**Background**

Joinery and panel shops cut whole sheets of wood, plastic and soft metal. Their supplier is an integrator who fits each machine to one customer's hall, with the customer's own dust extraction and a fence round the cell. He needs a three-axis gantry router with a vacuum table, an automatic tool changer and an operator's console, which arrives complete and needs only power, air and a suction hose. We expect to build 40 a year.

**Goals**

- Work area 2000 x 3000 mm, with a vertical stroke of 200 mm.
- Rapid travel of at least 40 m/min along and across the table.
- 500 N sideways at the cutter.
- 3000 N of material, spread over the table.
- A panel 400 mm square is held by suction alone against the full cutting force.
- Positioning within 0.05 mm over 300 mm.
- At least ten tools, changed without the operator.

**Constraints**

- Floor space, with every axis at both ends of its travel: 3.2 m wide and 4.5 m long, without the console and the hose.
- Mass up to 1,700 kg, for the customer's two-tonne truck.
- Tools sit in the customer's ISO 30 holders.
- Supply: 380 V three-phase, 17.5 kW, through a 63 A inlet to IEC 60309. Air at 6.5 bar.
- A 102 mm suction hose hangs from the ceiling.
- Wood dust everywhere.
- Electrical equipment to IEC 60204-1. The tool can't be released while the spindle turns, and the head can't drop when power fails.
- Works cost up to EUR 30,000.
- The maker is a welding and sheet-metal shop with a small machining cell. Its largest mill takes 1,600 mm. Castings, and the machining of anything longer, are bought outside.

**Design reasoning**

**What the cutter and the sheet ask**

The cutter pushes with 500 N, and at its lowest point it is 362 mm below the beam's axis. The 3000 N on the table is a thick board on its spoil board. Moving masses are estimates, to be weighed: gantry frame 268 kg, carriage 38 kg, slide with spindle and dust shoe 41 kg. So Y moves 347 kg and X moves 79 kg.

**Moving the gantry, not the sheet**

| Choice | Taken | Alternative, and why it loses |
|---|---|---|
| Long axis | gantry moves over a fixed table | a 3 m table that travels 3 m needs 6 m of floor; 4.5 m is allowed |
| Bed | welded steel tube | the same side and cross sections cast with 12 mm walls add about 500 kg and break the mass limit |
| Y and X drive | rack and pinion | a 32 mm screw over 3.6 m whips at about 300 rpm; 40 m/min at 25 mm lead needs 1,600 rpm |
| Reducer | 10:1 | 5:1 gives about 635 N on X, only 135 N above the cutting force |
| Magazine | straight row behind the table | a carousel on the head loads X and Y with every tool; the row costs 165 mm of Y travel |
| Zone valves | nine, turned by hand | nine powered valves add cost, wiring and outputs for a job done once a sheet |

**A long bed from a short mill**

Two 152 x 102 mm tubes, 3,650 mm long, carry twelve cross members and stand on six posts. If the 3000 N spreads over twelve members, each takes 250 N and sags about 0.1 mm (5WL³/384EI, L = 1,967 mm, I = 1.24 x 10⁶ mm⁴).

The rails lie on bars welded to the tubes. Each row is split into bars no longer than 1,338 mm, one for each station of a mill. Welding and stress relief come first, then 1.9 mm is milled off, which leaves a shoulder for each rail and for the X rack. The welded bed and beam are themselves too long for our mill, so this machining goes outside, to a mill that works along them in stations of up to 1,600 mm. The T-slot rails, 3,024 mm long, and the 1,640 mm magazine bar go outside too.

**A beam that doesn't bow**

The beam is a 254 x 152 x 6.35 mm tube. For 500 N fore and aft at mid-span, FL³/48EI gives 0.03 mm (L = 2,330 mm, I = 20 x 10⁶ mm⁴). The bed's own 152 x 102 tube, standing upright as it does there, would bow five times as far. Both X rails sit on the front face, 204 mm apart, and the rack lies on top.

The two legs are grey iron castings with ribs and a 16 mm web. At 80 a year a pattern for each hand is reasonable, and only the two joint faces need heavy milling. The beam is squared on the leg caps and bolted, then drilled for four spring pins.

**Force on each axis**

All four servos are 1 kW, 3.2 Nm rated. X and both sides of Y use the same reducer, pinion and drive plate. One motor turn moves a rack axis 15 mm, so 3,000 rpm gives 45 m/min.

| Axis | Needed | Given, rated |
|---|---|---|
| Y | 500 N cutting, plus 347 kg to accelerate | 2 x 1,273 N, about 2,547 N in all; 5.9 m/s² is left while cutting |
| X | 500 N cutting, plus 79 kg | 1,273 N; 9.8 m/s² is left while cutting |
| Z | 402 N of weight, plus the plunge | 1,810 N through a 10 mm lead screw |

These figures leave out seal friction and the inertia of the motors' rotors. With the head at one end of the beam, one Y rail carries about 2,050 N. The front one of its two blocks takes the larger share, as the spindle hangs ahead of both. The Z screw hangs in a pair of 7202 bearings. The motor's peak torque would load them with 5.4 kN, so the drive's torque limit must be set to the bearings' rating; the model still has the full peak. A ball screw runs back under load, so the Z motor has a brake.

An eccentric bush sets each pinion's mesh and backs it up. Another sets the spindle upright about a dowel.

**Holding a sheet, and a small panel**

Nine grooved plates form nine zones, each with its own port and valve. At 0.3 bar, a 336 mm square inside the sealing cord is pressed down with 3.4 kN. At a friction of 0.2 that resists 680 N. The panel must cover its zone's port. T-slot rails beside the zones take clamps for smaller work.

The table is phenolic laminate, which grows with heat little more than the steel under it. The machine skims its top true with its own spindle. Rails, ports and screws lie at least 2 mm lower. Three pop-up stops locate the sheet.

**Twelve tools and a shoe that gets out of the way**

Twelve forks stand at 140 mm pitch, with a length sensor beside them. Two air cylinders lift the dust shoe 75 mm to clear the forks. Guide rods in ball bushings take the hose's pull off the piston rods. The tool release signal passes through the inverter's standstill contact, and without air the drawbar's springs hold the tool.

**What each family is made from**

| Pieces | Material | Process and what it asks |
|---|---|---|
| Bed, beam | S235 tube, flat and plate | saw or laser, weld, relieve, then mill; closed tubes need a vent |
| Legs | cast iron | sand casting; 1.5° draft, 6 mm stock on joint faces |
| Carriage, slide, shelf, drive plates | aluminium 6061-T6 | milled from plate, anodised; inner corners suit the cutter |
| Screw bearing housings | steel C45 | milled and bored, blackened |
| Covers, hoods, apron, console | DC01, 1.52 mm; console floor S235, 3.04 mm | laser and brake, no tooling at 40 a year; welded, powder coated |
| Base boards, grid plates | phenolic laminate | routed |
| Dust duct | PETG | printed, as the brake can't form its change of section |

Guide rails, racks, reducers, servos, ball screw, spindle, blower, valves, forks and electrical units are bought, except the small circuit board in the head.

**Cables that cross three axes**

Cables leave the console in a conduit, cross under the bed and pass through one chain for each axis. In the Y and X chains they bend at 96 mm, eight times the thickest cable's 12 mm. Bed, beam, head and cabinet each have an earth lead, as the guides carry no current.

**Order of assembly and service**

1. Weld, relieve, mill and paint bed and beam; level the bed.
2. Fit Y rails, blocks, racks and stops, then valves, blower and apron.
3. Fit the legs and the Y drives, then the table.
4. Fit the beam, square it and pin it; add the X rails and rack.
5. Screw the carriage to its blocks, then fit the shelf and the X drive behind it. The Z rails come last, as they cover half of the block screws.
6. Fit ball screw, slide, spindle, chains, covers and magazine.
7. Connect the console, test the stop circuit, set the spindle upright and skim the table.

A hand pump on the left leg oils all twelve blocks and the ball nut. The hoods come off past the Z chain's cables through open slots.

**Check against the brief**

| Target | Verdict |
|---|---|
| 2000 x 3000 x 200 mm | met; a 95 mm tool reaches from 5 mm below the table top to 195 mm above it |
| 40 m/min | met, 45 m/min on Y and X |
| 500 N at the cutter | met for drive force; total deflection at the cutter to be tested |
| 3000 N on the table | met, about 0.1 mm sag |
| 400 mm panel | to be tested; 680 N by calculation, over a port |
| 0.05 mm over 300 mm | to be tested; ground racks and 17-bit encoders serve it, but the encoders sit on the motors and don't see the reducers' backlash. 7 arcmin of it is already 0.05 mm at the pinion, so a limit well below that must be specified before release |
| Ten tools, ISO 30 | met, twelve |
| 3.2 x 4.5 m | met, 2.84 x 4.0 m |
| 1,700 kg | to be tested by weighing; specified at 1,530 kg, which is about what the pieces add up to |
| 380 V; 63 A inlet; 6.5 bar; 102 mm hose | met |
| 17.5 kW | missed at full load; the motors' rated outputs alone add up to that (6 + 7.5 + 4 x 1), before losses, so it holds only while the axes run below full power. Before release the inverter must be set to cap the spindle's power, at a figure taken from the measured draw; heavy cuts may slow down |
| Wood dust | missed at the console, the rest to be tested; the guide blocks have wipers and the fans have filters. The console's 36 louvres, 70 x 7 mm each, would let dust in, so foam filter mats cover them from inside, 15 mm past the slots; the cabinet's temperature must be tested with them. The console's roof stops 24 mm short of the rear door's skin, so a 40 mm strip welded to the roof covers the gap. The floor stops just as short of that door, and 5.5 mm stays open between the front doors' ribs and the edges of roof and floor. Before release the floor needs a strip too, with the rear door ending 2 mm higher to clear it, and the front needs foam seals |
| IEC 60204-1, tool release, head hold | to be tested |
| EUR 30,000 | not costed; tube bed, hand valves, one drive for three places and folded covers serve it |

Weak spots I accept, except the first:

- The buffers take what is left after a limit switch has tripped. At full speed the gantry holds 98 J (½ x 347 x 0.75²), which they aren't sized to take. Before release they and their stops must be sized for it, plus the rotors' energy and the drives' push, with the head at either end of the beam; the X buffers need the same sum, for the carriage's 22 J on one buffer; longer buffers on Y need a longer bed, as the work area and the way to the forks take up all the Y travel.
- Z has a switch only at the top; below, it relies on the soft limit and a buffer.
- With a tool in the spindle, the head passes parked tools in front, not over them.
- The rear zones are 784 mm long, against 1,120 mm for the others.

The model below doesn't have the first one's change yet: it still has the undersized buffers and stops on the present bed. It also lacks the strip under the console's floor and the seals at its front.

design.py (build123d, millimetres) builds the pieces and their assembly, and ends with product, the parts list, where each made piece names the folder of its shop programs. Its other words: bodies: what moves as one, the first standing still; joins: how the copies of a body hold; joints: a tree, each at 0 in the pose drawn; stops: copies that meet at the end of a range; couples: gears, screws, belts and cables; cables: drawn only; order: each copy with the way it comes from, and how far; show: about six seconds of the product at work; slings: cloth or cord fast to two bodies; carries: the load of its use; yearly: how many are made in a year; spec: the ratings, loads, sizes and flows of such a product; drives: what moves each axis; tools: tool points with their payload; unit: two parts of one bought reducer or screw. Part 1 of 6:

FILE: design.py
"""Gantry CNC router, 2000 x 3000 x 200, with vacuum table, linear tool changer and operator's console."""

import math
from contextlib import contextmanager
from itertools import product as pairs

from build123d import *


# ---------------------------------------------------------------- stock
SHEET, TRAY_SHEET, BRACKET_SHEET = 1.52, 1.9, 3.04
THIN_PLATE, PLATE, THICK_PLATE, SLAB = 4.76, 6.35, 12.7, 19.05
DIAL_THICK, PANE_THICK = 1, 3
# tubes: width, height, wall, outer corner
MAIN_TUBE = (101.6, 152.4, 4.76, 9.5)
CROSS_TUBE, MAGAZINE_TUBE, ARM_TUBE = (50.8, 101.6, 3.175, 6.35), (50.8, 101.6, 6.35, 9.5), (50.8, 76.2, 4.76, 9.5)
TIE_TUBE = (50.8, 76.2, 3.175, 6.35)
BEAM_TUBE = (152.4, 254, 6.35, 9.5)
CLEAR = {3: 3.4, 4: 4.5, 5: 5.5, 6: 6.6, 8: 9, 10: 11}
COUNTERBORE = {4: 8, 5: 9.5, 6: 11, 8: 14, 10: 17.5}
DOWEL_LENGTH, DOWEL_SEAT, DOWEL_ROOM = {6: 20, 8: 30}, {6: 9.5, 8: 14.5}, {6: 11, 8: 16}  # blind H7 holes, so that an m6 dowel can't drop out
DOWEL_HOLES = [*DOWEL_SEAT.items(), *DOWEL_ROOM.items()]
SHEET_PILOT, PLASTIC_PILOT = 2.7, 3.7  # for tapping screws
BUTTON_HOLE = 22.5  # IEC 60947 panel hole
TUBE_VENT = 4.5  # under each tube that welding closes

# ---------------------------------------------------------------- guides and drives
RAIL_WIDTH, RAIL_HEIGHT, RAIL_PITCH = 20, 17.5, 60  # size 20 profile rail
SEAT_STOCK = 1.9  # milled off seats and pads once bed and beam are welded and stress-relieved; it leaves a shoulder to lay rail or rack against
SEAT_GAP, Y_SEAT_JOINT, X_SEAT_PITCH = 4, 600, 900  # each seat is a row of short bars, one for each station of the mill
BLOCK_WIDTH, BLOCK_LENGTH, BLOCK_HEIGHT, BLOCK_HOLES = 44, 78, 30, (16, 18)
RACK_FACE, RACK_HEIGHT, RACK_PITCH, RACK_SCREW, RACK_PIN = 22, 25, 142, 10, 5.7
MODULE, PINION_LEAD, REDUCTION = 1.5, 150, 10  # 30 helical teeth
MESH = PINION_LEAD / math.tau - MODULE  # from the pinion's axis to the rack's tips
MOUNT_THICK, MOUNT_WINDOW = 16, 58  # hanger or shelf that carries a drive
RACK_GAP, PINION_GAP = 8, 5  # from the hanger or shelf: the pinion's end runs 3 clear of the rack's seat
SHAFT_REACH, END_WASHER, END_NIP = 36, (32, 4), 0.5  # an end screw draws the pinion onto the shaft's shoulder against the helix's thrust
ECCENTRIC, ECCENTRIC_HEAD, THROW, DRIVE_ECCENTRIC = (12, 11.5), (14, 5), 1.5, (0, -55)  # it sets a drive's mesh and backs it up
DRIVE_SIZE, DRIVE_THICK, DRIVE_SLOTS = 130, 12, (55, 50)
REDUCER_PILOT, REDUCER_CIRCLE, REDUCER_LENGTH, REDUCER_SHAFT = 80, 100, 90, 20  # size 90 planetary flange
PINION_GUARD, GUARD_FLOOR, PINION_GUARD_SCREWS = (47, (-38, 18), 32.5), 3, [(-37, -22), (37, -22)]  # it ends 4 short of the rack
SERVO_FLANGE, SERVO_PILOT, SERVO_CIRCLE, SERVO_SHAFT = 80, 70, 90, 19  # 80 mm servo flange
SERVO_LENGTH, BRAKE_SERVO_LENGTH, SERVO_TORQUE, SERVO_PEAK = 134, 168, 3.2, 9.5
SCREW_D, SCREW_LEAD = 20, 10

# ---------------------------------------------------------------- bed
BED_HALF, BED_LENGTH, BED_TOP = 1085, 3650, 683
SIDE_X, BED_INNER, SIDE_LOW = BED_HALF - MAIN_TUBE[0] / 2, BED_HALF - MAIN_TUBE[0], BED_TOP - MAIN_TUBE[1]
POST_Y, POST_LENGTH = (128, BED_LENGTH / 2, BED_LENGTH - 128), 393
POST_LOW, POST_HALF = SIDE_LOW - POST_LENGTH, MAIN_TUBE[1] / 2
SHOE_X, FOOT_X, GUSSET_HEIGHT = (920, 1140), 1115, 45
TIE_Z, TIE_X = 210, 1050
TIE_TOP, BAY = TIE_Z + TIE_TUBE[1] / 2, POST_Y[1] - POST_Y[0] - MAIN_TUBE[1]
CROSS_Y = (50, *range(300, 2541, 280), 2790, 3020)  # one under each joint of the base boards
Y_SEAT, Y_SEAT_TOP, Y_RAIL_X, Y_RAIL_LENGTH, Y_RACK_LENGTH = (44.45, 23.5), 615, 1112, 3610, 3550  # the blocks stay on the rails with the buffers squeezed flat
Y_RACK_X = BED_HALF + Y_SEAT[0]
Y_STOP, Y_STOP_SCREW, Y_STOP_GRIP, Y_STOP_Z = (52, 40), 9, 26, Y_SEAT_TOP - RACK_HEIGHT / 2
PANEL_X, PANEL_SCREW_Z = 1062, (300, 480)
GUARD_LENGTH, GUARD_REACH, GUARD_LIP, GUARD_HOLES, GUARD_SCREW_X = 1540, 52, (124, 24), (-720, -240, 240, 720), 1055
APRON = [(-2, BED_TOP - 2), (-34, BED_TOP - 2), (-45, 580), (-45, 250), (42, 180)]  # inner face, y and z
APRON_SCREWS = [(68, 205), (68, 520), (14, 665)]
EARTH_STUD = (158, 375)
HOME_Y, LIMIT_Y = 46, 3641  # each target trips its switch just beyond the stroke, and holds it on where the buffers touch
CROSS_TRAY, CROSS_TRAY_X, CROSS_TRAY_Y, CROSS_TRAY_LOW = (1185, 170, 20), 105, 2110, 122  # length of each half, width and flange
NAME_PLATE, NAME_SCREW, APRON_NAME = (140, 34), 60, (930, 632)

# ---------------------------------------------------------------- table and vacuum
BASE_THICK, BASE_HALF, BASE_FRONT, BASE_REAR, BASE_SEAM_X, BASE_GAP = 25, 1035, -16, 3060, 343, 2
SKIM = 2  # rails, ports and screws lie that far or more under the grid, which the machine skims true with its own spindle
GRID_THICK, GRID_PITCH, GROOVE, GROOVE_DEPTH, GRID_MARGIN = 12, 42, 6.35, 6, 14
BASE_TOP = BED_TOP + BASE_THICK
ZONE_PITCH, T_RAIL_WIDTH, T_RAIL_HEIGHT, T_RAIL_SCREW, T_GROOVE_END = 670, 30, 25, 10, 8
T_RAIL_LOW = BASE_TOP + GRID_THICK - SKIM - T_RAIL_HEIGHT
T_RAIL_SCREW_Y = [y + v for y in CROSS_Y for v in (-T_RAIL_SCREW, T_RAIL_SCREW)]
ZONE_X = [k * ZONE_PITCH for k in (-1, 0, 1)]
T_RAIL_X = [k * ZONE_PITCH / 2 for k in (-3, -1, 1, 3)]
ZONE_FRONT, ZONE_LENGTH = 20, 1120
REAR_ZONE_LENGTH = 784
ZONES = [(ZONE_FRONT + k * ZONE_LENGTH, REAR_ZONE_LENGTH if k == 2 else ZONE_LENGTH) for k in range(3)]
BASE_ROWS = (BASE_FRONT, ZONES[1][0], ZONES[2][0], BASE_REAR)
PORT_X, PORT_Y = -GRID_PITCH / 2, GRID_MARGIN + 8.5 * GRID_PITCH  # each port takes the place of a land, where eight grooves feed it
PORT_HEAD, PORT_CORNER, PORT_SPIGOT, PORT_DROP = 44, 5, 40, 60
GRID_SCREW_X, GRID_SCREW_Y = 308.5, GRID_MARGIN + GRID_PITCH / 2  # outside the outermost groove, so that no screw lets air into a zone
GRID_SCREW_SUNK = 6
FRONT_STOP_X, FRONT_STOP_Y, SIDE_STOP_AT, STOP_COVER, STOP_COVER_SCREW = (-670, 65), 2, (-1042, 380), (136, 24), 55
STOP_HEAD, STOP_FACE, STOP_SKIRT, STOP_HEAD_SCREW = (53, 11, 10), 17, (4, 24), 13  # the head's length, its reach behind the rod, and its thickness
STOP_FLANGE, STOP_SCREW, STOP_NOTCH = (62, 24, 9), 24, 72
TUBE_HOLE = 12  # under the side stop, for its air tube
STOP_BARREL, STOP_ROD_TOP, STOP_STROKE, STOP_VALVE_AT, STOP_VALVE_SCREW = (24, 95), 15, 40, (80, 73), 19  # raised, a stop meets a sheet on the grid or on an 18 spoil board
VALVE_X, VALVE_Y, VALVE_Z, VALVE_PORT, DIAL_D = [135 * k for k in range(-4, 5)], 15, 372, 40, 130
MANIFOLD, MANIFOLD_Z, MANIFOLD_HALF, MANIFOLD_BRACKET_X = (60.3, 3.9), 285, 640, 600  # 2 inch steel pipe, as it takes the hand's force on the levers
BLOWER = (660, 3000)

# ---------------------------------------------------------------- gantry, at its place along the bed
GANTRY_Y = 1180  # axis of the Y pinions
LEG_X, LEG_Z, LEG_DEPTH, LEG_RIM, LEG_WEB, DRAFT = 1165, 670, 100, 35, 16, 1.5
BEAM_FRONT, BEAM_LOW, BEAM_LENGTH = 1130, 950, 2690
BEAM_BACK, BEAM_TOP = BEAM_FRONT + BEAM_TUBE[0], BEAM_LOW + BEAM_TUBE[1]
PAD_THICK, CAP_THICK, CAP_SUNK, CAP_X, CAP_Y = SLAB - SEAT_STOCK, 21, 12.5, (-35, 140), (-50, 102)
LEG_HEIGHT = BEAM_LOW - PAD_THICK - CAP_THICK - LEG_Z
LEG_FRONT, LEG_REAR, LEG_KNEES = -254, 178, (95, 108)
LEG_FOOT_SCREWS, LEG_DOWELS = list(pairs((30, 78), (-150, 115))), [(54, -190), (54, 80)]
LEG_TOP_SCREWS, CAP_DOWELS, BEAM_SCREWS = list(pairs((22, 76), (-20, 72))), [(49, -20), (49, 72)], list(pairs((-19, 124), (-25, 77)))
BEAM_PINS, SPRING_PIN = [(-19, 26), (124, 26)], (8, 36)  # the pad is drilled through the cap's holes once the beam is squared and bolted
BLOCK_PLATE_X, BLOCK_PLATE_NOTCH, BLOCK_PLATE_TAPER, Y_BLOCKS = (-77, 135), (-13, -180), (10, 30), (-130, 115)
BLOCK_PLATE_LOW = Y_SEAT_TOP + BLOCK_HEIGHT
HANGER_X, PINION_Z = Y_RACK_X + RACK_FACE + RACK_GAP, Y_SEAT_TOP - RACK_HEIGHT - MESH
HANGER_EARS, HANGER_SCREWS, HANGER_DOWELS = (-172, 134), (-140, -82, 82, 104), (-40, 40)  # screwed from below, where a key reaches them on the finished machine
HANGER_AXIS, EAR_LOW = HANGER_X + MOUNT_THICK / 2 - LEG_X, Y_SEAT_TOP - RACK_HEIGHT
BUFFER, BUFFER_STUD = (25, 40), 14  # each meets its stop end on, and whole
SENSOR_Z, SENSOR_Y, SENSOR_BRACKET_X, SENSOR_SCREWS = (BLOCK_PLATE_LOW + LEG_Z) / 2, -205, -57, (14, 27)
COVER_WIDTH, BOX_WIDTH, TUB_WIDTH, BOX_TOP, COVER_LOW, TUB_LOW, TUB_HALF, COVER_SCREW = 145, 110, 230, 90, -50, -175, 100, 55
COVER_FRONT = [(LEG_FRONT - 2, COVER_LOW), (LEG_FRONT - 2, 96), (-52, 244), (-52, 278)]
COVER_REAR = [(104, 278), (104, 244), (LEG_REAR + 2, 109), (LEG_REAR + 2, COVER_LOW)]
JUNCTION_AT, JUNCTION_SCREW = (119, 85), 50
OILER_SCREWS = [(-30, 70), (30, 70)]
RISER_X, RISER_Z, RISER_FOOT, RISER_SHIELD, RISER_SCREW = (1345, 1418), (445, 1020), (620, 940), (1290, 800), (1285, 12)  # cable channel behind each leg
X_SEAT, X_RACK_SEAT, X_RAIL_LENGTH, X_RAIL_Z = (25.4, 9.2), (31.75, 12.4), 2680, (975, 1179)
X_RACK_Y, X_RACK_LENGTH, X_STOP_X, X_STOP, X_STOP_SCREW, X_STOP_GRIP = 1150, 2520, 1310, (40, 25, 52), 10, 29
X_RACK_LOW, X_PINION_Y = BEAM_TOP + X_RACK_SEAT[1], X_RACK_Y + RACK_HEIGHT + MESH
HOME_GAP, HOME_TARGET = 1.5, 6  # set by each switch's two nuts; the target on Y is a screw's head
Y_SENSOR_REACH = LEG_X + SENSOR_BRACKET_X - BED_HALF - HOME_TARGET - HOME_GAP
X_HOME, X_SENSOR_Z = (-88, 1250), BEAM_TOP + PLATE + HOME_GAP  # on the shelf
X_REACH, X_DOG_BEYOND = 1000, 10  # half the stroke, and how far beyond it each dog begins
X_DOG, X_DOG_Y, X_DOG_SCREWS = (80, 36), 1256, [(-25, 10), (25, 10)]  # home and limit: each holds the switch on right up to the stop
X_DOG_AT = [(X_HOME[0] + side * (X_REACH + X_DOG_BEYOND + X_DOG[0] / 2), X_DOG_Y) for side in (-1, 1)]
X_POST = 110  # the X buffers meet their stops before the shoe can reach a leg

# ---------------------------------------------------------------- cable chains
CHAIN_WIDTH, CHAIN_HEIGHT, CHAIN_BEND, CHAIN_LINK, CHAIN_EAR, CHAIN_SCREW = 100, 35, 100, 50, 40, 25
TRAY_WIDTH, TRAY_WALL, TRAY_SCREW = 150, 40, 61
Y_CHAIN_X, Y_CHAIN_FIXED, Y_CHAIN_MOVING, Y_CHAIN_RUNS, Y_TRAY, TRAY_ARM_Y = 1230, 1980, 1340, 1700, (200, 2010), (400, 1200, 1940)
X_CHAIN_FIXED, X_CHAIN_RUNS, X_TRAY_LENGTH, X_TRAY_SCREWS = -40, 1240, 1300, (-560, 0, 560)
X_TRAYS = (-X_TRAY_LENGTH / 2, X_TRAY_LENGTH / 2)
DRIVER_BAR, X_DRIVER_LENGTH = (25.4, 76.2), 32
CHAIN_SPAN, CHAIN_AXIS = 2 * CHAIN_BEND + CHAIN_HEIGHT, 21  # the cables lie that far inside the chain's back
Y_DRIVER_LENGTH = BLOCK_PLATE_LOW - TIE_TOP - TRAY_SHEET - CHAIN_SPAN
X_CHAIN_Y = BEAM_BACK + TRAY_WIDTH / 2
Z_CHAIN_AT, Z_CHAIN_WIDTH, Z_CHAIN_RUNS, Z_CHAIN_SCREW = (158, 1088, 1390), 68, 180, 15  # it hangs on the head's right side, from its fixed end
Z_BRACKET_X, FIXED_BRACKET_Z, MOVING_BRACKET_Z, Z_BRACKET_EDGE = (126, 190), (1180, 1225), (1234, 1264), 12

# ---------------------------------------------------------------- head, at its place along the beam and above the table
HEAD_X, HEAD_HALF = 55, 108
CARRIAGE_BACK, CARRIAGE_Z, CARRIAGE_FLOOR, CARRIAGE_THICK = BEAM_FRONT - X_SEAT[1] - BLOCK_HEIGHT, (945, 1485), 20, 40
CHANNEL_HALF, X_BLOCKS, Z_RAIL_X, Z_RAIL_Z, Z_RAIL_LENGTH = 62, (-68, 68), 85, 1210, 520
RAIL_SHOULDER, BLOCK_SHOULDER = 2.5, 3  # milled datums for the right Z rail, the upper X blocks, the shelf and the right Z blocks
CHEEK_WIDTH, CHEEK_SCREW_Z, HOOD_SCREW_Z = 69, (958, 990), (1290, 1453)
HOOD_HALF = HEAD_HALF + THIN_PLATE
SHELF_LOW, SHELF_REAR, SHELF_SCREWS = X_RACK_LOW + RACK_FACE + RACK_GAP, 1416, (-50, -20, 20, 50)
SHELF_TOP, SHELF_MID = SHELF_LOW + MOUNT_THICK, SHELF_LOW + MOUNT_THICK / 2
SHELF_SLOT, SHELF_EDGE_Y, X_BUFFER_Y = (70, 1358, 28, 92), (1305, 1380), X_RACK_Y + RACK_HEIGHT / 2
BOARD, BOARD_AT, BOARD_HOLES, BOARD_LIFT = (96, 120), (-58, 1340), list(pairs((-43, 43), (-55, 55))), 10
BOARD_THICK, BOARD_PLUGS = 1.6, {"J1": (36, 16), "J2": (-36, 36), "J3": (-36, 16), "J4": (-36, -8), "J5": (36, -26), "J6": (-36, -30), "J7": (24, -44)}
AIR_VALVE_AT, AIR_VALVE_SCREWS, SHELF_EARTH, OIL_HOLE = (62, 1285), (-36, 36), (97, 1345), (0, 1100)
SCREW_RISE, HOUSING_HEIGHT, HOUSING_HALF, HOUSING_SCREW_X = 25, 48, 40, 30  # ball screw over the channel's floor
COVER_NIP, TAIL_FLOAT, TAIL_JOURNAL = 0.1, 0.5, 15.01  # the upper cover clamps the 7202 pair; the 6002 floats in its H7 seat on a k5 journal
TAIL_Z, FIXED_Z, NUT_Z, MOTOR_PLATE_Z = (950, 968), (1275, 1305), (1125, 1165), 1392
MOTOR_PLATE_HALF, MOTOR_PLATE_SCREW, BEARING_COVER_SCREWS = 53, 46, list(pairs((-20, 20), (-14, 14)))
FIXED_DOWEL_X, MOTOR_DOWELS = 18, [(-20, 37), (20, 37)]  # screw and motor lie in line; the tail housing floats, and is tightened with the nut run down
Z_BUFFER, Z_BUFFER_SPIGOT = (36, 20), (29, 4)  # the nut meets one 5 beyond each end of the stroke
NUT_HALF, NUT_SCREW_X, NUT_CIRCLE = 42, 33, 47
NUT_FLANGE_SCREWS = [(side * NUT_CIRCLE / 2 * math.cos(a), NUT_CIRCLE / 2 * math.sin(a)) for side in (-1, 1) for a in map(math.radians, (-45, 0, 45))]  # DIN 69051, hole pattern 1
Z_HOME, Z_SENSOR_REACH = (32, 1369), CARRIAGE_THICK + BLOCK_HEIGHT - HOME_GAP  # the slide trips it between the stroke's top and the buffer
SCREW_Y = CARRIAGE_BACK - CARRIAGE_FLOOR - SCREW_RISE
SLIDE_BACK, SLIDE_THICK, SLIDE_Z, SLIDE_NOTCH, Z_BLOCKS = CARRIAGE_BACK - CARRIAGE_THICK - BLOCK_HEIGHT, 20, (990, 1400), (58, 1290), (1130, 1330)
SPINDLE_PLATE, SPINDLE_PLATE_Z = (200, 16), (1050, 1300)
SPINDLE_PLATE_SCREWS, SPINDLE_SCREWS = list(pairs((-80, 80), (1070, 1170, 1270))), list(pairs((-45, 45), (1085, 1265)))
TRAM_PIVOT, TRAM_ECCENTRIC = (0, 1075), (80, 1220)  # the spindle is set upright about a dowel
SPINDLE_RISE, SPINDLE_FRONT, SPINDLE_HALF, GAUGE_Z, SPINDLE_Z = 66, 58, 58, 935, (1050, 1330, 1430)
SPINDLE_Y = SLIDE_BACK - SLIDE_THICK - SPINDLE_PLATE[1] - SPINDLE_RISE
TAPER_D, TAPER_LENGTH, HOLDER_FLANGE, HOLDER_GROOVE, TOOL_LENGTH = 31.75, 47.8, 50, (44.3, 11.1), 95  # ISO 7388 size 30
LIFT_X, LIFT_Z, LIFT_STROKE, LIFT_SCREW_Z, LIFT_FRONT, LIFT_LIP = 90, 1112, 75, (1165, 1200), -55, (42, 31)
SHOE_DROP, SHAFT_COLLAR = 25, (28, 11)  # a clamp collar on each guide rod sets the brush to the tool, down to that much lower
SHOE_BOLT_AT, SHOE_BOLT_TOP = (84, 19), LIFT_Z - LIFT_STROKE
GUIDE_AT, GUIDE_ROD, BUSH_CIRCLE, BUSH_LENGTH = (86, 38), (12, 250), 32, 57  # LMK12LUU bushings take the hose's pull off the piston rods
SHOE_D, SHOE_Z, SHOE_WINDOW, BRUSH_LOW = 152, (897, 967), (36, 917, 957), 855
DUCT_MOUTH, DUCT_Z, DUCT_LUG, COLLAR, HOSE_D = (100, 52), 937, (60, -64), (-255, 1062, 1100), 102
FRONT_HOOD_Y, FRONT_HOOD_Z, FRONT_HOOD_NOTCH, HOOD_BEVEL, FRONT_HOOD_SCREW_Z = 745, (1280, 1542), (928, 1423), 20, (1295, 1385)
ROOF = [(970, 1548), (1000, 1580), (1366, 1580), (1418, 1525), (1418, SHELF_LOW)]  # inner face of the rear hood
HOOD_STEP, HOOD_FAN, HOOD_HOLE = (1056, 1487), (1278, 1462), (1245, 1373)
HOOD_SLOT, FRONT_HOOD_SLOT = (1215, 24, 1482), (850, 1520)  # for the Z chain's cables; open-ended, so that the hoods come off past them
FAN_HOLE, FAN_FLANGE, FAN_SCREW = 116, 138, 63.5
HOSE_PATH = [(25, 664, 1178), (-45, 666, 1215), (-138, 674, 1234), (-285, 735, 1252), (-380, 812, 1277), (-485, 866, 1331), (-596, 894, 1408),
             (-701, 905, 1504), (-786, 912, 1632), (-872, 918, 1810), (-949, 922, 1989), (-1008, 925, 2155), (-1040, 928, 2302), (-1047, 930, 2358)]

# ---------------------------------------------------------------- tool magazine
FORK_X, FORK_Y, FORK_THICK, FORK_SCREWS = [140 * k - 770 for k in range(12)], 3165, 12, [(-18, 65), (18, 65)]  # the slide stays clear of the tools over the whole table
BAR_SECTION, BAR_Y, BAR_TOP, BAR_LENGTH, MAGAZINE_MEMBER_Y = (76.2, 19.05), FORK_Y + 83, 798, 1640, FORK_Y + 158
SETTER_X, SETTER_SCREW, SETTER_LOW = 930, 18, BED_TOP + THICK_PLATE  # it measures tools from 65 to 250 long
MAGAZINE_BRACKET_X, MAGAZINE_BRACKET_SCREW = (-700, 0, 700), 30
PARKED_GAUGE = BAR_TOP + FORK_THICK / 2 + HOLDER_GROOVE[1]

# ---------------------------------------------------------------- console, in its own frame
CONSOLE_AT, CONSOLE_TURN = (-1880, 220), -11
CONSOLE_HALF, CONSOLE_Y, CONSOLE_Z, CONSOLE_LIP, CONSOLE_BACK = 282, (36, 578), (95, 1705), 24, 600
DOOR_FLAT, DOOR_BEVEL, DOOR_GAP = 228, 14, 2
DOOR_Z = {"lower": (CONSOLE_Z[0], 845), "middle": (847, 1099), "fascia": (1101, 1233), "screen": (1235, CONSOLE_Z[1])}
LATCH_Z, LATCH_CUT = {"lower": 470, "middle": 973, "screen": 1470}, (22, 86)
HINGE_Z, REAR_HINGE_Z, HINGE_SCREW = {"lower": (200, 740), "middle": (890, 1056), "screen": (1315, 1625)}, (950, 1615), (11, 14)
HINGE_AXIS, DOOR_SWING, LATCH_DRIVE, BUMPER = 5, 120, 8, (20, 80, 3)
WINDOW, WINDOW_Z = (404, 286, 15), 1491
BUTTON_X, BUTTON_Z, CONSOLE_NAME = (-55, 54, 163), 733, (0, 973)
CONSOLE_FANS, GLAND_AT = list(pairs((130, 300), (770, 1012))), (215, 1000)
LOUVRES = [*pairs((150, 480), range(1636, 1520, -22)), *pairs((180, 280, 380), range(320, 540, 30))]
FILTER_MATS, FILTER_THICK = {"Upper filter mat": (430, 148, 315, 1581), "Lower filter mat": (300, 248, 280, 425)}, 10  # behind the louvres: width, height, and their middle on the wall
ROOF_STRIP = 40  # from the rear door's skin forward, over the roof's edge
SOCKET_AT, SOCKET_SCREWS, CONDUIT_AT = (110, 366), list(pairs((-32, 32), (-58, 58))), (480, 200)
ISOLATOR_AT, ISOLATOR = (260, 600), (60, 70, 55)  # on the right wall
SHELF_Z, CASTOR_AT, CASTOR_TURNS = (890, 1235), list(pairs((-230, 230), (74, 530))), (-45, -45, -100, -100)
MONITOR_SCREWS, CABLE_SLOT, CABLE_SLOT_Y = [(-90, 150), (90, 150)], (120, 50, 15), 490
MOUNTING_Z, MOUNTING_SCREWS, BACK_SCREW_Z = (130, 840), list(pairs((-268, 268), (160, 485, 810))), (200, 900, 1600)
# units on the mounting plate: width, height, depth, places
UNITS = {
    "Inverter": (160, 250, 180, [(165, 680)]),
    "Servo drive": (55, 170, 170, [(x, 570) for x in (-205, -135, -65, 5)]),
    "Braking resistor": (60, 200, 40, [(215, 390)]),
    "Mains filter": (70, 150, 70, [(120, 400)]),
    "Power supply": (200, 100, 45, [(-130, 370)]),
    "Motion controller": (200, 110, 35, [(-130, 210)]),
}
HEAT_SINKS, FIN_PITCH = {"Inverter": 72, "Servo drive": 50}, 6  # depth of the fins
DIN_Y, DIN_SCREW_EDGE = (760, 380, 230), 6  # EN 60715 rails
DIN_RAILS = {"DIN rail": (336, -88, DIN_Y[:1]), "Short DIN rail": (100, 28, DIN_Y[1:])}  # length, middle, heights
# units on the rails: width, depth, and for each its place across the plate and its rail
DIN_UNITS = {
    "Main breaker": (54, 70, [(-217, 0)]),
    "Contactor": (45, 85, [(-166, 0), (-120, 0)]),
    "Blower starter": (45, 95, [(-74, 0)]),
    "Safety relay": (45, 110, [(-28, 0)]),
    "Terminal strip": (48, 45, [(20, 0)]),
    "Head breaker": (17.6, 70, [(54, 0)]),
    "Spindle breaker": (54, 70, [(37, 1)]),
    "Branch breaker": (17.6, 70, [(1, 1), *[(1 + 18 * k, 2) for k in range(4)]]),
}
CONNECTOR_PLATE, CONNECTOR_Z, CONNECTOR_SCREWS, REGULATOR_SCREWS = (240, 180), 385, list(pairs((-105, 35), (-60, 60))), [(85, -25), (85, 25)]
CONNECTOR_DEPTH, CONDUIT_D, CONDUIT_THREAD = 120, 54, 63  # the cables fill two fifths of the conduit
PLATE_STUD, BEAM_STUD = (60, -70), (1322, BEAM_BACK, 1120)  # earth studs
DOOR_STUD_X, DOOR_STUD_Z, STRAP_RISE = 200, {"lower": 640, "middle": 1075, "screen": 1662}, 150
WALL_STUD_Y, MAIN_STUD, BACK_STUD_Y, BACK_STUD_Z = 80, (220, 366), 520, 1150

UP, DOWN, RIGHT, LEFT, BACK, FRONT = (0, 0, 1), (0, 0, -1), (1, 0, 0), (-1, 0, 0), (0, 1, 0), (0, -1, 0)
SIDES = (-1, 1)
CUT = Mode.SUBTRACT
STANDING = (Align.CENTER, Align.CENTER, Align.MIN)


# ================================================================ features


def span(half, middle=0.0):
    return middle - half, middle + half


def row(length, pitch):
    """Places at that pitch, centred on a length."""
    count = int((length - 30) // pitch) + 1
    return [pitch * (k - (count - 1) / 2) for k in range(count)]


def corners(x, y):
    return list(pairs((-x, x), (-y, y)))


def bolt_square(circle):
    return corners(*[circle / 2 * math.sin(math.radians(45))] * 2)


def at_height(points, z):
    return [(x, y, z) for x, y in points]


def facing(point, out):
    return Location(Plane(point, z_dir=out))


def block(x, y, z, mode=Mode.ADD):
    """A box between limits."""
    with Locations((min(x), min(y), min(z))):
        Box(abs(x[1] - x[0]), abs(y[1] - y[0]), abs(z[1] - z[0]), align=Align.MIN, mode=mode)


def rod(d, low, high, mode=Mode.ADD, at=(0, 0)):
    """An upright cylinder between two heights."""
    with Locations((*at, low)):
        Cylinder(d / 2, high - low, align=STANDING, mode=mode)


def boss(point, out, d, length, mode=Mode.ADD):
    with Locations(facing(point, out)):
        Cylinder(d / 2, length, align=STANDING, mode=mode)


def holes(points, d, depth, out=UP):
    """Holes into a face that looks along out."""
    with Locations(*[facing(p, out) for p in points]):
        Cylinder(d / 2, depth, align=(Align.CENTER, Align.CENTER, Align.MAX), mode=CUT)


def pilot_holes(points, d, depth, out=UP):
    """Blind holes that end in the drill's point."""
    holes(points, d, depth, out)
    with Locations(*[facing(p, out) * Pos(0, 0, -depth) for p in points]):
        Cone(0, d / 2, 0.3 * d, align=(Align.CENTER, Align.CENTER, Align.MAX), mode=CUT)


def counterbored(points, size, depth, sunk, out=UP):
    holes(points, CLEAR[size], depth, out)
    holes(points, COUNTERBORE[size], sunk, out)


def countersunk(points, d, head, depth):
    holes(points, d, depth)
    with Locations(*points):
        Cone(d / 2, head / 2, (head - d) / 2, align=(Align.CENTER, Align.CENTER, Align.MAX), mode=CUT)


def eccentric_slot(at, angle, depth):
    """The slot that an eccentric bush works in, from z = 0 up."""
    with BuildSketch() as slot:
        with Locations(at):
            SlotCenterToCenter(2 * THROW + 0.4, ECCENTRIC[0] + 0.04, angle)
    extrude(slot.sketch, depth, mode=CUT)


def lead_in(part, d, z, size=0.5):
    chamfer([e for e in part.edges().filter_by(GeomType.CIRCLE) if abs(2 * e.radius - d) < 0.01 and abs(e.arc_center.Z - z) < 0.01], size)


def outline(points, radius=0.0):
    with BuildSketch() as sketch:
        Polygon(*points, align=None)
        if radius:
            fillet(sketch.vertices(), radius)
    return sketch.sketch


def rounded(width, height, radius, at=(0, 0)):
    with BuildSketch() as sketch:
        with Locations(at):
            RectangleRounded(width, height, radius)
    return sketch.sketch


def tube(width, height, wall, radius):
    with BuildSketch() as sketch:
        RectangleRounded(width, height, radius)
        RectangleRounded(width - 2 * wall, height - 2 * wall, radius - wall, mode=CUT)
    return sketch.sketch


def beside(points, distance):
    """The line that runs that far to the left of another."""
    points = [Vector(p) for p in points]
    normals = [Vector(a.Y - b.Y, b.X - a.X).normalized() for a, b in zip(points, points[1:])]
    moved = [p + (m + n) * (distance / (1 + m.dot(n))) for p, m, n in zip(points, normals[:1] + normals, normals + normals[-1:])]
    return [(p.X, p.Y) for p in moved]


def folded(points, t, radius=None):
    """Section of a folded sheet: the metal lies left of the line; inner bend radius one thickness, unless given."""
    other, line = beside(points, t), [Vector(p) for p in points]
    with BuildSketch() as sketch:
        Polygon(*points, *other[::-1], align=None)
        for a, b, c, far in zip(line, line[1:], line[2:], other[1:]):
            left = (b - a).cross(c - b).Z > 0
            fillet(sketch.vertices().sort_by_distance(b)[0], (radius or t) + t * left)
            fillet(sketch.vertices().sort_by_distance(Vector(far))[0], (radius or t) + t * (not left))
    return sketch.sketch


def turned(profile, mode=Mode.ADD):
    """A body of revolution about z from (diameter, height) points."""
    revolve(Plane.XZ * outline([(d / 2, z) for d, z in profile]), Axis.Z, mode=mode)


def hexagon(across, low, high, mode=Mode.ADD):
    with BuildSketch(Plane.XY.offset(low)) as sketch:
        RegularPolygon(across / 2, 6, major_radius=False)
    extrude(sketch.sketch, high - low, mode=mode)


def on_slope(a, b, share, lift):
    """Point and outward normal, in y and z, on a sloping sheet from a to b."""
    way = (Vector(b) - Vector(a)).normalized()
    out = Vector(-way.Y, way.X)
    spot = Vector(a) + (Vector(b) - Vector(a)) * share + out * lift
    return (spot.X, spot.Y), (0, out.X, out.Y)


# ================================================================ bed


def y_targets(side):
    return (HOME_Y, LIMIT_Y) if side < 0 else (HOME_Y,)


def make_side_member(side):
    """Along y from the bed's front. The left one carries the side stop and the rear limit switch's target."""
    width, height, wall, _ = MAIN_TUBE
    top = [(T_RAIL_X[-1], y) for y in T_RAIL_SCREW_Y] + [(GUARD_SCREW_X, GUARD_LENGTH * k + y) for k in (0.5, 1.5) for y in GUARD_HOLES]
    mid, stop_x, stop_y = BED_TOP - height / 2, SIDE_STOP_AT[0] + SIDE_X, SIDE_STOP_AT[1]
    with BuildPart() as part:
        extrude(Plane.XZ * tube(*MAIN_TUBE), BED_LENGTH, dir=BACK)
        holes([(side * (x - SIDE_X), y, height / 2) for x, y in top], 5, wall)
        holes([(side * width / 2, APRON_SCREWS[2][0], APRON_SCREWS[2][1] - mid)], 5, wall, (side, 0, 0))
        holes([(side * width / 2, y, SENSOR_Z - mid) for y in y_targets(side)], 6, wall, (side, 0, 0))
        if side < 0:
            holes([(stop_x, y, height / 2) for y in span(STOP_SCREW, stop_y)], 5, wall)
            holes([(stop_x, stop_y, height / 2)], STOP_BARREL[0] + 1, wall)
            holes([(stop_x, stop_y, -height / 2)], TUBE_HOLE, wall, DOWN)
    return part.part


def make_left_side_member():
    return make_side_member(-1)


def make_right_side_member():
    return make_side_member(1)


def make_tube_cap():
    with BuildPart() as part:
        extrude(rounded(MAIN_TUBE[0], MAIN_TUBE[1], MAIN_TUBE[3]), BRACKET_SHEET)
    return part.part


def make_post(front=False):
    width, depth, wall, _ = MAIN_TUBE
    with BuildPart() as part:
        extrude(tube(*MAIN_TUBE), POST_LENGTH)
        for side in SIDES:
            if side > 0 or not front:
                holes([(0, side * depth / 2, z - POST_LOW) for z in PANEL_SCREW_Z], 5, wall, (0, side, 0))
            if front:
                holes([(side * width / 2, y - POST_Y[0], z - POST_LOW) for y, z in APRON_SCREWS[:2]], 5, wall, (side, 0, 0))
    return part.part


def make_front_post():
    return make_post(front=True)


def make_cross_member(section=CROSS_TUBE, screws=tuple(pairs(T_RAIL_X[1:3], span(T_RAIL_SCREW))), size=5, vented=True):
    with BuildPart() as part:
        extrude(Plane.YZ * tube(*section), BED_INNER, both=True)
        holes(at_height(screws, section[1] / 2), size, section[2])
        if vented:
            holes([(0, 0, -section[1] / 2)], TUBE_VENT, section[2], DOWN)
    return part.part


def make_magazine_member():
    screws = [x for middle in MAGAZINE_BRACKET_X for x in span(MAGAZINE_BRACKET_SCREW, middle)] + list(span(SETTER_SCREW, SETTER_X))
    return make_cross_member(MAGAZINE_TUBE, [(x, 0) for x in screws], 6, vented=False)  # its screw holes are there before it is welded


def make_stop_bracket():
    """It carries a front stop's cylinder; its origin lies on the rod, at its top."""
    with BuildPart() as part:
        block(span(STOP_NOTCH / 2 - 2), (BASE_FRONT - FRONT_STOP_Y, CROSS_Y[0] - CROSS_TUBE[0] / 2 - FRONT_STOP_Y), (-PLATE, 0))
        holes([(0, 0, 0)], STOP_BARREL[0] + 1, PLATE)
        holes([(x, 0, 0) for x in span(STOP_SCREW)], 5, PLATE)
    return part.part


def make_cross_tray():
    """Two of them, end to end, hang under the side ties and take the cables across the bed."""
    (length, width, flange), top = CROSS_TRAY, TIE_Z - TIE_TUBE[1] / 2 - CROSS_TRAY_LOW - SHEET
    front, rear = span(width / 2)
    with BuildPart() as part:
        section = folded([(front - flange, top), (front, top), (front, 0), (rear, 0), (rear, top), (rear + flange, top)], SHEET)
        extrude(Plane.YZ * section, length, dir=RIGHT)
    return part.part


def make_tie(length):
    with BuildPart() as part:
        extrude(Plane.YZ * tube(*TIE_TUBE), length / 2, both=True)
        holes([(0, 0, -TIE_TUBE[1] / 2)], TUBE_VENT, TIE_TUBE[2], DOWN)
    return part.part


def make_side_tie():
    return make_tie(BAY)


def make_cross_tie():
    return make_tie(2 * BED_INNER)


def make_tray_arm():
    """Its origin lies under the middle of the tray."""
    with BuildPart() as part:
        extrude(Plane.YZ.offset(TRAY_WIDTH / 2) * tube(*ARM_TUBE), Y_CHAIN_X + TRAY_WIDTH / 2 - TIE_X - TIE_TUBE[0] / 2, dir=LEFT)
        holes([(x, 0, ARM_TUBE[1] / 2) for x in span(TRAY_SCREW)], 5, ARM_TUBE[2])
    return part.part


def make_foot_plate():
    """Its origin lies on the foot's stud."""
    with BuildPart() as part:
        block([x - FOOT_X for x in SHOE_X], span(POST_HALF), (0, THICK_PLATE))
        rod(21, 0, THICK_PLATE, CUT)
    return part.part


def make_foot_gusset():
    inner, outer = (x - FOOT_X for x in SHOE_X)
    with BuildPart() as part:
        extrude(outline([(inner, 0), (outer, 0), (outer, THICK_PLATE), (BED_HALF - FOOT_X, GUSSET_HEIGHT), (inner, GUSSET_HEIGHT)], 2), PLATE)
    return part.part


def make_y_rail_seat(ends=span(Y_SEAT_JOINT - SEAT_GAP / 2)):
    """Its origin lies under the rail's middle; +x is outward. The rack is set flush with its top."""
    outer, within = Y_RACK_X - Y_RAIL_X, lambda ys: [y for y in ys if min(ends) < y < max(ends)]
    stops = within(side * y for side in SIDES for y in span(Y_STOP_SCREW, (BED_LENGTH - Y_STOP[1]) / 2))
    with BuildPart() as part:
        block((outer - Y_SEAT[0], outer), ends, (-Y_SEAT[1], SEAT_STOCK))
        block((-RAIL_WIDTH / 2, outer), ends, (0, SEAT_STOCK), CUT)
        holes([(0, y, 0) for y in within(row(Y_RAIL_LENGTH, RAIL_PITCH))], 5, 12)
        holes([(outer, y, -RACK_SCREW) for y in within(row(Y_RACK_LENGTH, RACK_PITCH))], 6, 13.5, RIGHT)
        if stops:
            holes([(outer, y, Y_STOP_Z - Y_SEAT_TOP) for y in stops], 8, 19, RIGHT)
    return part.part


def make_left_y_seat_end():
    """Left and right as seen from beside the bed."""
    return make_y_rail_seat((-BED_LENGTH / 2, -Y_SEAT_JOINT - SEAT_GAP / 2))


def make_right_y_seat_end():
    return make_y_rail_seat((Y_SEAT_JOINT + SEAT_GAP / 2, BED_LENGTH / 2))


def make_y_stop():
    with BuildPart() as part:
        block(span(Y_STOP[1] / 2), span(RACK_HEIGHT / 2), (0, Y_STOP[0]))
        fillet(part.edges().filter_by(Axis.Z), 1)
        counterbored([(x, 0, Y_STOP[0]) for x in span(Y_STOP_SCREW)], 8, Y_STOP[0], Y_STOP[0] - Y_STOP_GRIP)
    return part.part


def make_manifold_bracket():
    """In y and z about the pipe's axis."""
    near, far = (y - VALVE_Y for y in span(TIE_TUBE[0] / 2, POST_Y[0]))
    top = TIE_TOP - MANIFOLD_Z
    with BuildPart() as part:
        extrude(outline([(-42, -42), (near - 20, top - 40), (near, top - 40), (near, top), (far, top), (far, top + 20), (20, 42), (-42, 42)], 0.5), PLATE)
        rod(MANIFOLD[0] + 0.4, 0, PLATE, CUT)
    return part.part


def make_connector_plate():
    with BuildPart() as part:
        extrude(rounded(*CONNECTOR_PLATE, 6), PLATE)
        holes(at_height(CONNECTOR_SCREWS + REGULATOR_SCREWS, PLATE), 5, PLATE)
        holes([(x, STOP_VALVE_AT[1], PLATE) for x in span(STOP_VALVE_SCREW, STOP_VALVE_AT[0])], 4, PLATE)
    return part.part


def make_side_panel():
    """+x is outward; its origin lies on the posts' middle line."""
    face, half = PANEL_X - SIDE_X, BAY / 2 - SHEET
    with BuildPart() as part:
        extrude(folded([(-14, half), (face, half), (face, -half), (-14, -half)], SHEET), SIDE_LOW - TIE_TOP - 2)
        for side in SIDES:
            holes([(0, side * BAY / 2, z - TIE_TOP - 1) for z in PANEL_SCREW_Z], CLEAR[5], SHEET, (0, side, 0))
    return part.part


def make_rail_guard(notched=False, lip=False):
    """+x is outward from the base board's edge."""
    with BuildPart() as part:
        extrude(Plane.XZ * folded([(0.5, 20), (0.5, 0), (GUARD_REACH, 0), *[GUARD_LIP] * lip], SHEET), GUARD_LENGTH / 2, both=True)
        holes([(GUARD_SCREW_X - BASE_HALF, y, SHEET) for y in GUARD_HOLES], CLEAR[5], SHEET)
        if notched:
            extrude(rounded(50, STOP_NOTCH + 50, 12, (0, GUARD_LENGTH / 2 - SIDE_STOP_AT[1])), 20, mode=CUT)
    return part.part


def make_notched_rail_guard():
    return make_rail_guard(notched=True)


def make_chip_guard():
    return make_rail_guard(lip=True)


def make_sheet_stop():
    """The head of a pop-up stop, lying on its top; +y points to the sheet."""
    (length, back, thick), (skirt, height) = STOP_HEAD, STOP_SKIRT
    with BuildPart() as part:
        block(span(length / 2), (-back, STOP_FACE), (0, thick))
        block(span(length / 2), (STOP_FACE - skirt, STOP_FACE), (0, height))
        counterbored([(x, 0, 0) for x in span(STOP_HEAD_SCREW)], 4, thick, 4.5, DOWN)
    return part.part


def apron_name_spot():
    top, crease = APRON[1:3]
    (y, z), out = on_slope(crease, top, (APRON_NAME[1] - crease[1]) / (top[1] - crease[1]), SHEET)
    return Location(Plane((APRON_NAME[0], y, z), RIGHT, out))


def make_apron():
    with BuildPart() as part:  # two strips of one fold each, welded along the upper crease
        extrude(Plane.YZ * folded(APRON[:1:-1], SHEET), BED_HALF, both=True)
        holes([(x, APRON[2][0] - SHEET, VALVE_Z) for x in VALVE_X], 24, SHEET, FRONT)
    return part.part


def make_apron_top():
    spot = Plane(apron_name_spot())
    with BuildPart() as part:
        extrude(Plane.YZ * folded(APRON[2::-1], SHEET), BED_HALF, both=True)
        holes([spot.from_local_coords((x, 0)) for x in span(NAME_SCREW)], SHEET_PILOT, SHEET, spot.z_dir)
        for x in FRONT_STOP_X:
            block(span(STOP_NOTCH / 2, x), (BASE_FRONT - 8, 0), span(2 * SHEET, BED_TOP), CUT)
    return part.part


def make_apron_end():
    """In y and z; notched round the rail seat."""
    skin, rear = beside(APRON[::-1], SHEET), APRON_SCREWS[0][0] + 9
    edge = [(rear, 195), *skin[:-1], (24, skin[-1][1]), (24, 650), (-8, 650), (-8, 575), (rear, 575)]
    with BuildPart() as part:
        extrude(outline(edge, 2 * SHEET), SHEET)
        holes(at_height(APRON_SCREWS, SHEET), CLEAR[5], SHEET)
    return part.part


def make_name_plate():
    with BuildPart() as part:
        extrude(rounded(*NAME_PLATE, 6), SHEET)
        holes([(x, 0, SHEET) for x in span(NAME_SCREW)], 4, SHEET)
    return part.part


def make_valve_dial():
    with BuildPart() as part:
        rod(DIAL_D, 0, DIAL_THICK)
        rod(30, 0, DIAL_THICK, CUT)
    return part.part


# ================================================================ table and vacuum


STOP_FRAMES = [*[Pos(x, FRONT_STOP_Y, BED_TOP) for x in FRONT_STOP_X], Pos(*SIDE_STOP_AT, BED_TOP) * Rot(Z=-90)]  # +y points to the sheet


def grid_screws(length):
    return list(pairs(span(GRID_SCREW_X), (GRID_SCREW_Y, length - GRID_SCREW_Y)))


def board_limits(k, side):
    """Of the k-th board from the front, left or right of the seam."""
    gap = BASE_GAP / 2
    return sorted((side * BASE_HALF, BASE_SEAM_X + side * gap)), (BASE_ROWS[k] + gap * (k > 0), BASE_ROWS[k + 1] - gap * (k < 2))


def rail_groove(x):
    length = BASE_REAR - ZONE_FRONT + 4 * T_GROOVE_END
    return rounded(T_RAIL_WIDTH + 0.4, length, T_GROOVE_END, (x, ZONE_FRONT - T_GROOVE_END + length / 2))


def make_base_board(k, side):
    """x and y as on the bed. Of the grid's own laminate, which grows with heat little more than the steel under it"""
    (x0, x1), (y0, y1) = limits = board_limits(k, side)
    on_it = lambda points, z=BASE_THICK: [(x, y, z) for x, y in points if x0 < x < x1 and y0 < y < y1]
    floor, reach = T_RAIL_LOW - BED_TOP, STOP_FACE + 1
    with BuildPart() as part:
        block(*limits, (0, BASE_THICK))
        for x in T_RAIL_X:
            if x0 < x + T_RAIL_WIDTH / 2 and x < x1:
                extrude(Plane.XY.offset(floor) * rail_groove(x), BASE_THICK, mode=CUT)
        holes(on_it(pairs(T_RAIL_X, T_RAIL_SCREW_Y), floor), CLEAR[5], floor)
        holes(on_it((x + PORT_X, y + PORT_Y) for x in ZONE_X for y, _ in ZONES), PORT_SPIGOT + 0.4, BASE_THICK)
        holes(on_it((x + u, y + v) for x in ZONE_X for y, length in ZONES for u, v in grid_screws(length)), 5, 14)
        if (k, side) == (0, -1):
            for frame in STOP_FRAMES:
                extrude(Pos(0, 0, -BED_TOP) * frame * rounded(STOP_NOTCH, 4 * reach, 8.5, (0, -reach)), BASE_THICK, mode=CUT)
            holes([(u, BASE_FRONT, BASE_THICK / 2) for x in FRONT_STOP_X for u in span(STOP_COVER_SCREW, x)], 5, 14, FRONT)
    return part.part


def make_front_base_board():
    return make_base_board(0, -1)


def make_front_side_board():
    return make_base_board(0, 1)

def make_middle_base_board():
    return make_base_board(1, -1)


def make_middle_side_board():
    return make_base_board(1, 1)


def make_rear_base_board():
    return make_base_board(2, -1)


def make_rear_side_board():
    return make_base_board(2, 1)


def grid_lines(length):
    """The grooves' places across and along a grid plate."""
    return [GRID_PITCH * k for k in range(-7, 8)], list(range(GRID_MARGIN, length, GRID_PITCH))


def port_pocket():
    return rounded(PORT_HEAD + 0.4, PORT_HEAD + 0.4, PORT_CORNER + 0.2, (PORT_X, PORT_Y))


def make_grid_plate(length=ZONE_LENGTH):
    xs, ys = grid_lines(length)
    rim, land = rounded(xs[-1] - xs[0] + GROOVE, ys[-1] - ys[0] + GROOVE, GROOVE / 2).wire(), Wire.make_rect(GRID_PITCH - GROOVE, GRID_PITCH - GROOVE)
    grooves = Face(rim, [place * land for place in GridLocations(GRID_PITCH, GRID_PITCH, len(xs) - 1, len(ys) - 1)])
    with BuildPart() as part:
        block(span((ZONE_PITCH - T_RAIL_WIDTH) / 2 - 0.2), (0, length), (0, GRID_THICK))
        extrude(port_pocket(), GRID_THICK, mode=CUT)
        holes(at_height(grid_screws(length), GRID_THICK), CLEAR[5], GRID_THICK)
        holes(at_height(grid_screws(length), GRID_THICK), COUNTERBORE[6], GRID_SCREW_SUNK)
        add(Solid.extrude(Pos(0, length / 2, GRID_THICK - GROOVE_DEPTH) * grooves, (0, 0, GRID_THICK)), mode=CUT)
    return part.part


def make_rear_grid_plate():
    return make_grid_plate(REAR_ZONE_LENGTH)


T_THROAT, T_UNDERCUT, T_FLOOR = 12, (20, 8), 5  # DIN 650 size 12, 20 deep, for DIN 508 nuts
T_SLOT = [(T_RAIL_WIDTH / 2, 0), (T_RAIL_WIDTH / 2, T_RAIL_HEIGHT), (T_THROAT / 2, T_RAIL_HEIGHT), (T_THROAT / 2, T_FLOOR + T_UNDERCUT[1]), (T_UNDERCUT[0] / 2, T_FLOOR + T_UNDERCUT[1]), (T_UNDERCUT[0] / 2, T_FLOOR)]
T_SLOT += [(-x, z) for x, z in T_SLOT[::-1]]


def make_t_slot_rail():
    with BuildPart() as part:
        extrude(Plane.XZ * outline(T_SLOT), 2 * ZONE_LENGTH + REAR_ZONE_LENGTH, dir=BACK)
        countersunk([(0, y - ZONE_FRONT, T_FLOOR) for y in T_RAIL_SCREW_Y], CLEAR[5], SUNK_HEADS[5], T_FLOOR)
    return part.part


PORT_TOP, PORT_BORE, PORT_SHANK = GRID_THICK - GROOVE_DEPTH, 30, PORT_SPIGOT - 0.2  # the head lies level with the grooves' floor


def make_vacuum_port():
    with BuildPart() as part:
        extrude(rounded(PORT_HEAD, PORT_HEAD, PORT_CORNER), PORT_TOP)
        turned([(0, -PORT_DROP), (PORT_SHANK - 2, -PORT_DROP), (PORT_SHANK, 1 - PORT_DROP), (PORT_SHANK, 0), (0, 0)])
        rod(PORT_BORE, -PORT_DROP, PORT_TOP, CUT)
    return part.part


def make_stop_cover():
    """It closes a front stop's notch."""
    with BuildPart() as part:
        extrude(rounded(*STOP_COVER, 3), PLATE)
        holes([(x, 0, PLATE) for x in span(STOP_COVER_SCREW)], CLEAR[5] + 1, PLATE)
    return part.part


def make_manifold():
    d, wall = MANIFOLD
    with BuildPart() as part:
        boss((-MANIFOLD_HALF, 0, 0), RIGHT, d, 2 * MANIFOLD_HALF)
        boss((-MANIFOLD_HALF, 0, 0), RIGHT, d - 2 * wall, 2 * MANIFOLD_HALF, CUT)
        holes([(x, 0, d / 2) for x in VALVE_X], VALVE_PORT + 0.2, d / 2)
    return part.part


# ================================================================ tool magazine


def make_magazine_bar():
    width, thick = BAR_SECTION
    forks = [(x + u, FORK_Y + v - BAR_Y) for x in FORK_X for u, v in FORK_SCREWS]
    with BuildPart() as part:
        block(span(BAR_LENGTH / 2), span(width / 2), (-thick, 0))
        holes(at_height(forks, 0), 6, thick)
        holes([(u, 12, 0) for x in MAGAZINE_BRACKET_X for u in span(MAGAZINE_BRACKET_SCREW - 10, x)], CLEAR[6], thick)
    return part.part


def make_magazine_bracket():
    """Its origin lies on the cross member."""
    top, web = BAR_TOP - BAR_SECTION[1] - BED_TOP - PLATE, -36
    with BuildPart() as part:
        extrude(Plane.YZ * folded([(-105, top), (web, top), (web, 0), (26, 0)], PLATE, 6.5), 50, both=True)
        holes([(x, BAR_Y + 12 - MAGAZINE_MEMBER_Y, top + PLATE) for x in span(MAGAZINE_BRACKET_SCREW - 10)], 6, PLATE)
        with BuildSketch():
            with Locations(*[(x, 0) for x in span(MAGAZINE_BRACKET_SCREW)]):
                SlotCenterToCenter(8, CLEAR[6], 90)
        extrude(amount=PLATE, mode=CUT)
    return part.part


def make_setter_arm():
    """Its origin lies under the setter."""
    reach = MAGAZINE_MEMBER_Y - FORK_Y
    with BuildPart() as part:
        extrude(rounded(64, reach + 52, 8, (0, reach / 2 - 6)), THICK_PLATE)
        holes(at_height([(0, 0), *pairs(span(SETTER_SCREW), [reach])], THICK_PLATE), CLEAR[6], THICK_PLATE)
    return part.part


# ================================================================ gantry
# Leg pieces have their origin on the leg's inner face, over the pinion's axis, at the leg's foot; +x is outward.


def leg_casting(stock):
    """The right leg as cast, with that much stock on its two joint faces. Ribs and pockets."""
    front, rear = CAP_Y
    top = LEG_HEIGHT + stock
    side = [(LEG_FRONT, -stock), (LEG_REAR, -stock), (LEG_REAR, LEG_KNEES[1]), (rear, LEG_HEIGHT), (rear, top), (front, top), (front, LEG_HEIGHT), (LEG_FRONT, LEG_KNEES[0])]
    column = [(LEG_FRONT, -stock), (LEG_REAR, -stock), (LEG_REAR, 32), (rear, 32), (rear, top), (front, top), (front, 32), (LEG_FRONT, 32)]
    pockets = ([(front + 16, 36), (rear - 16, 36), (rear - 16, LEG_HEIGHT - 34), (front + 16, LEG_HEIGHT - 34)],
               [(LEG_FRONT + 16, 38), (front - 6, 38), (front - 6, 217), (LEG_FRONT + 16, 86)],
               [(rear + 6, 38), (LEG_REAR - 16, 38), (LEG_REAR - 16, 103), (rear + 6, 198)])
    with BuildSketch() as pillar:
        Polygon(*column, align=None)
        fillet([pillar.vertices().sort_by_distance((y, 32))[0] for y in CAP_Y], 8)
    with BuildPart() as part:
        extrude(Plane.YZ * outline(side), LEG_RIM, taper=DRAFT)
        extrude(Plane.YZ * pillar.sketch, LEG_DEPTH, taper=DRAFT)
        level = lambda x: part.edges().filter_by(lambda e: abs(e.bounding_box().min.X - x) + e.bounding_box().size.X < 0.01)
        fillet(level(LEG_RIM).filter_by(lambda e: e.is_interior), 3)
        for pocket in pockets:
            extrude(Plane.YZ.offset(LEG_WEB) * outline(pocket, 10), LEG_DEPTH, taper=-DRAFT, mode=CUT)
        fillet(level(LEG_WEB), 5)
    return part.part


LEG_STOCK = 6


def make_right_leg():
    casting = leg_casting(LEG_STOCK)
    with BuildPart() as part:
        add(casting)
        block((0, LEG_DEPTH), (LEG_FRONT, LEG_REAR), (0, LEG_HEIGHT), Mode.INTERSECT)
        holes(at_height(LEG_FOOT_SCREWS, 0), 10, 22, DOWN)
        holes(at_height(LEG_DOWELS, 0), 8, DOWEL_ROOM[8], DOWN)
        holes(at_height(LEG_TOP_SCREWS, LEG_HEIGHT), 10, 23)
        holes(at_height(CAP_DOWELS, LEG_HEIGHT), 8, DOWEL_ROOM[8])
    return part.part


def mirrored(shape):
    with BuildPart() as part:
        add(shape)
        mirror(about=Plane.YZ, mode=Mode.REPLACE)
    return part.part


def make_left_leg():
    return mirrored(make_right_leg())


def block_screws(centres):
    """Where the screws of guide blocks lie, for blocks that run along y."""
    return [(x + u, y + v) for x, y in centres for u, v in corners(*BLOCK_HOLES)]


def make_right_block_plate(chain=True):
    """The right one drives the Y chain; the left one carries the rear limit switch. Their inner corners are cut back to pass the switches' targets."""
    (inner, outer), (notch_x, notch_y), (across, along) = BLOCK_PLATE_X, BLOCK_PLATE_NOTCH, BLOCK_PLATE_TAPER
    low, front, rear = BLOCK_PLATE_LOW - LEG_Z, COVER_FRONT[0][0], COVER_REAR[-1][0]
    inner_edge = [(inner + across, rear), (inner, rear - along), (inner, notch_y + along), (inner + across, notch_y)]
    with BuildPart() as part:
        with BuildSketch() as sketch:
            Polygon((notch_x, front), (outer, front), (outer, rear), *inner_edge, (notch_x, notch_y), align=None)
            fillet(sketch.vertices().sort_by_distance((notch_x, notch_y))[0], 8.5)
        extrude(amount=low)
        counterbored(at_height(block_screws([(Y_RAIL_X - LEG_X, y) for y in Y_BLOCKS]), 0), 5, -low, 10)
        holes([(HANGER_AXIS, y, low) for y in HANGER_SCREWS], 8, 20, DOWN)
        pilot_holes([(HANGER_AXIS, y, low) for y in HANGER_DOWELS], 8, DOWEL_ROOM[8], DOWN)
        holes(at_height(LEG_FOOT_SCREWS, 0), CLEAR[10], -low)
        pilot_holes(at_height(LEG_DOWELS, 0), 8, DOWEL_SEAT[8])
        holes([(JUNCTION_AT[0], y, 0) for y in span(JUNCTION_SCREW, JUNCTION_AT[1])], 4, 12)
        holes([(SENSOR_BRACKET_X + x, notch_y, low / 2) for x in SENSOR_SCREWS], 4, 12, FRONT)
        for y, out in ((front, FRONT), (rear, BACK)):
            holes([(x, y, low / 2) for x in span(COVER_SCREW, COVER_WIDTH / 2)], 5, 13, out)
        if chain:
            counterbored([(x, Y_CHAIN_MOVING - GANTRY_Y, 0) for x in span(CHAIN_SCREW, Y_CHAIN_X - LEG_X)], 6, -low, 7)
        else:
            holes([(SENSOR_BRACKET_X + x, rear, low / 2) for x in SENSOR_SCREWS], 4, 12, BACK)
    return part.part


def make_left_block_plate():
    return mirrored(make_right_block_plate(chain=False))
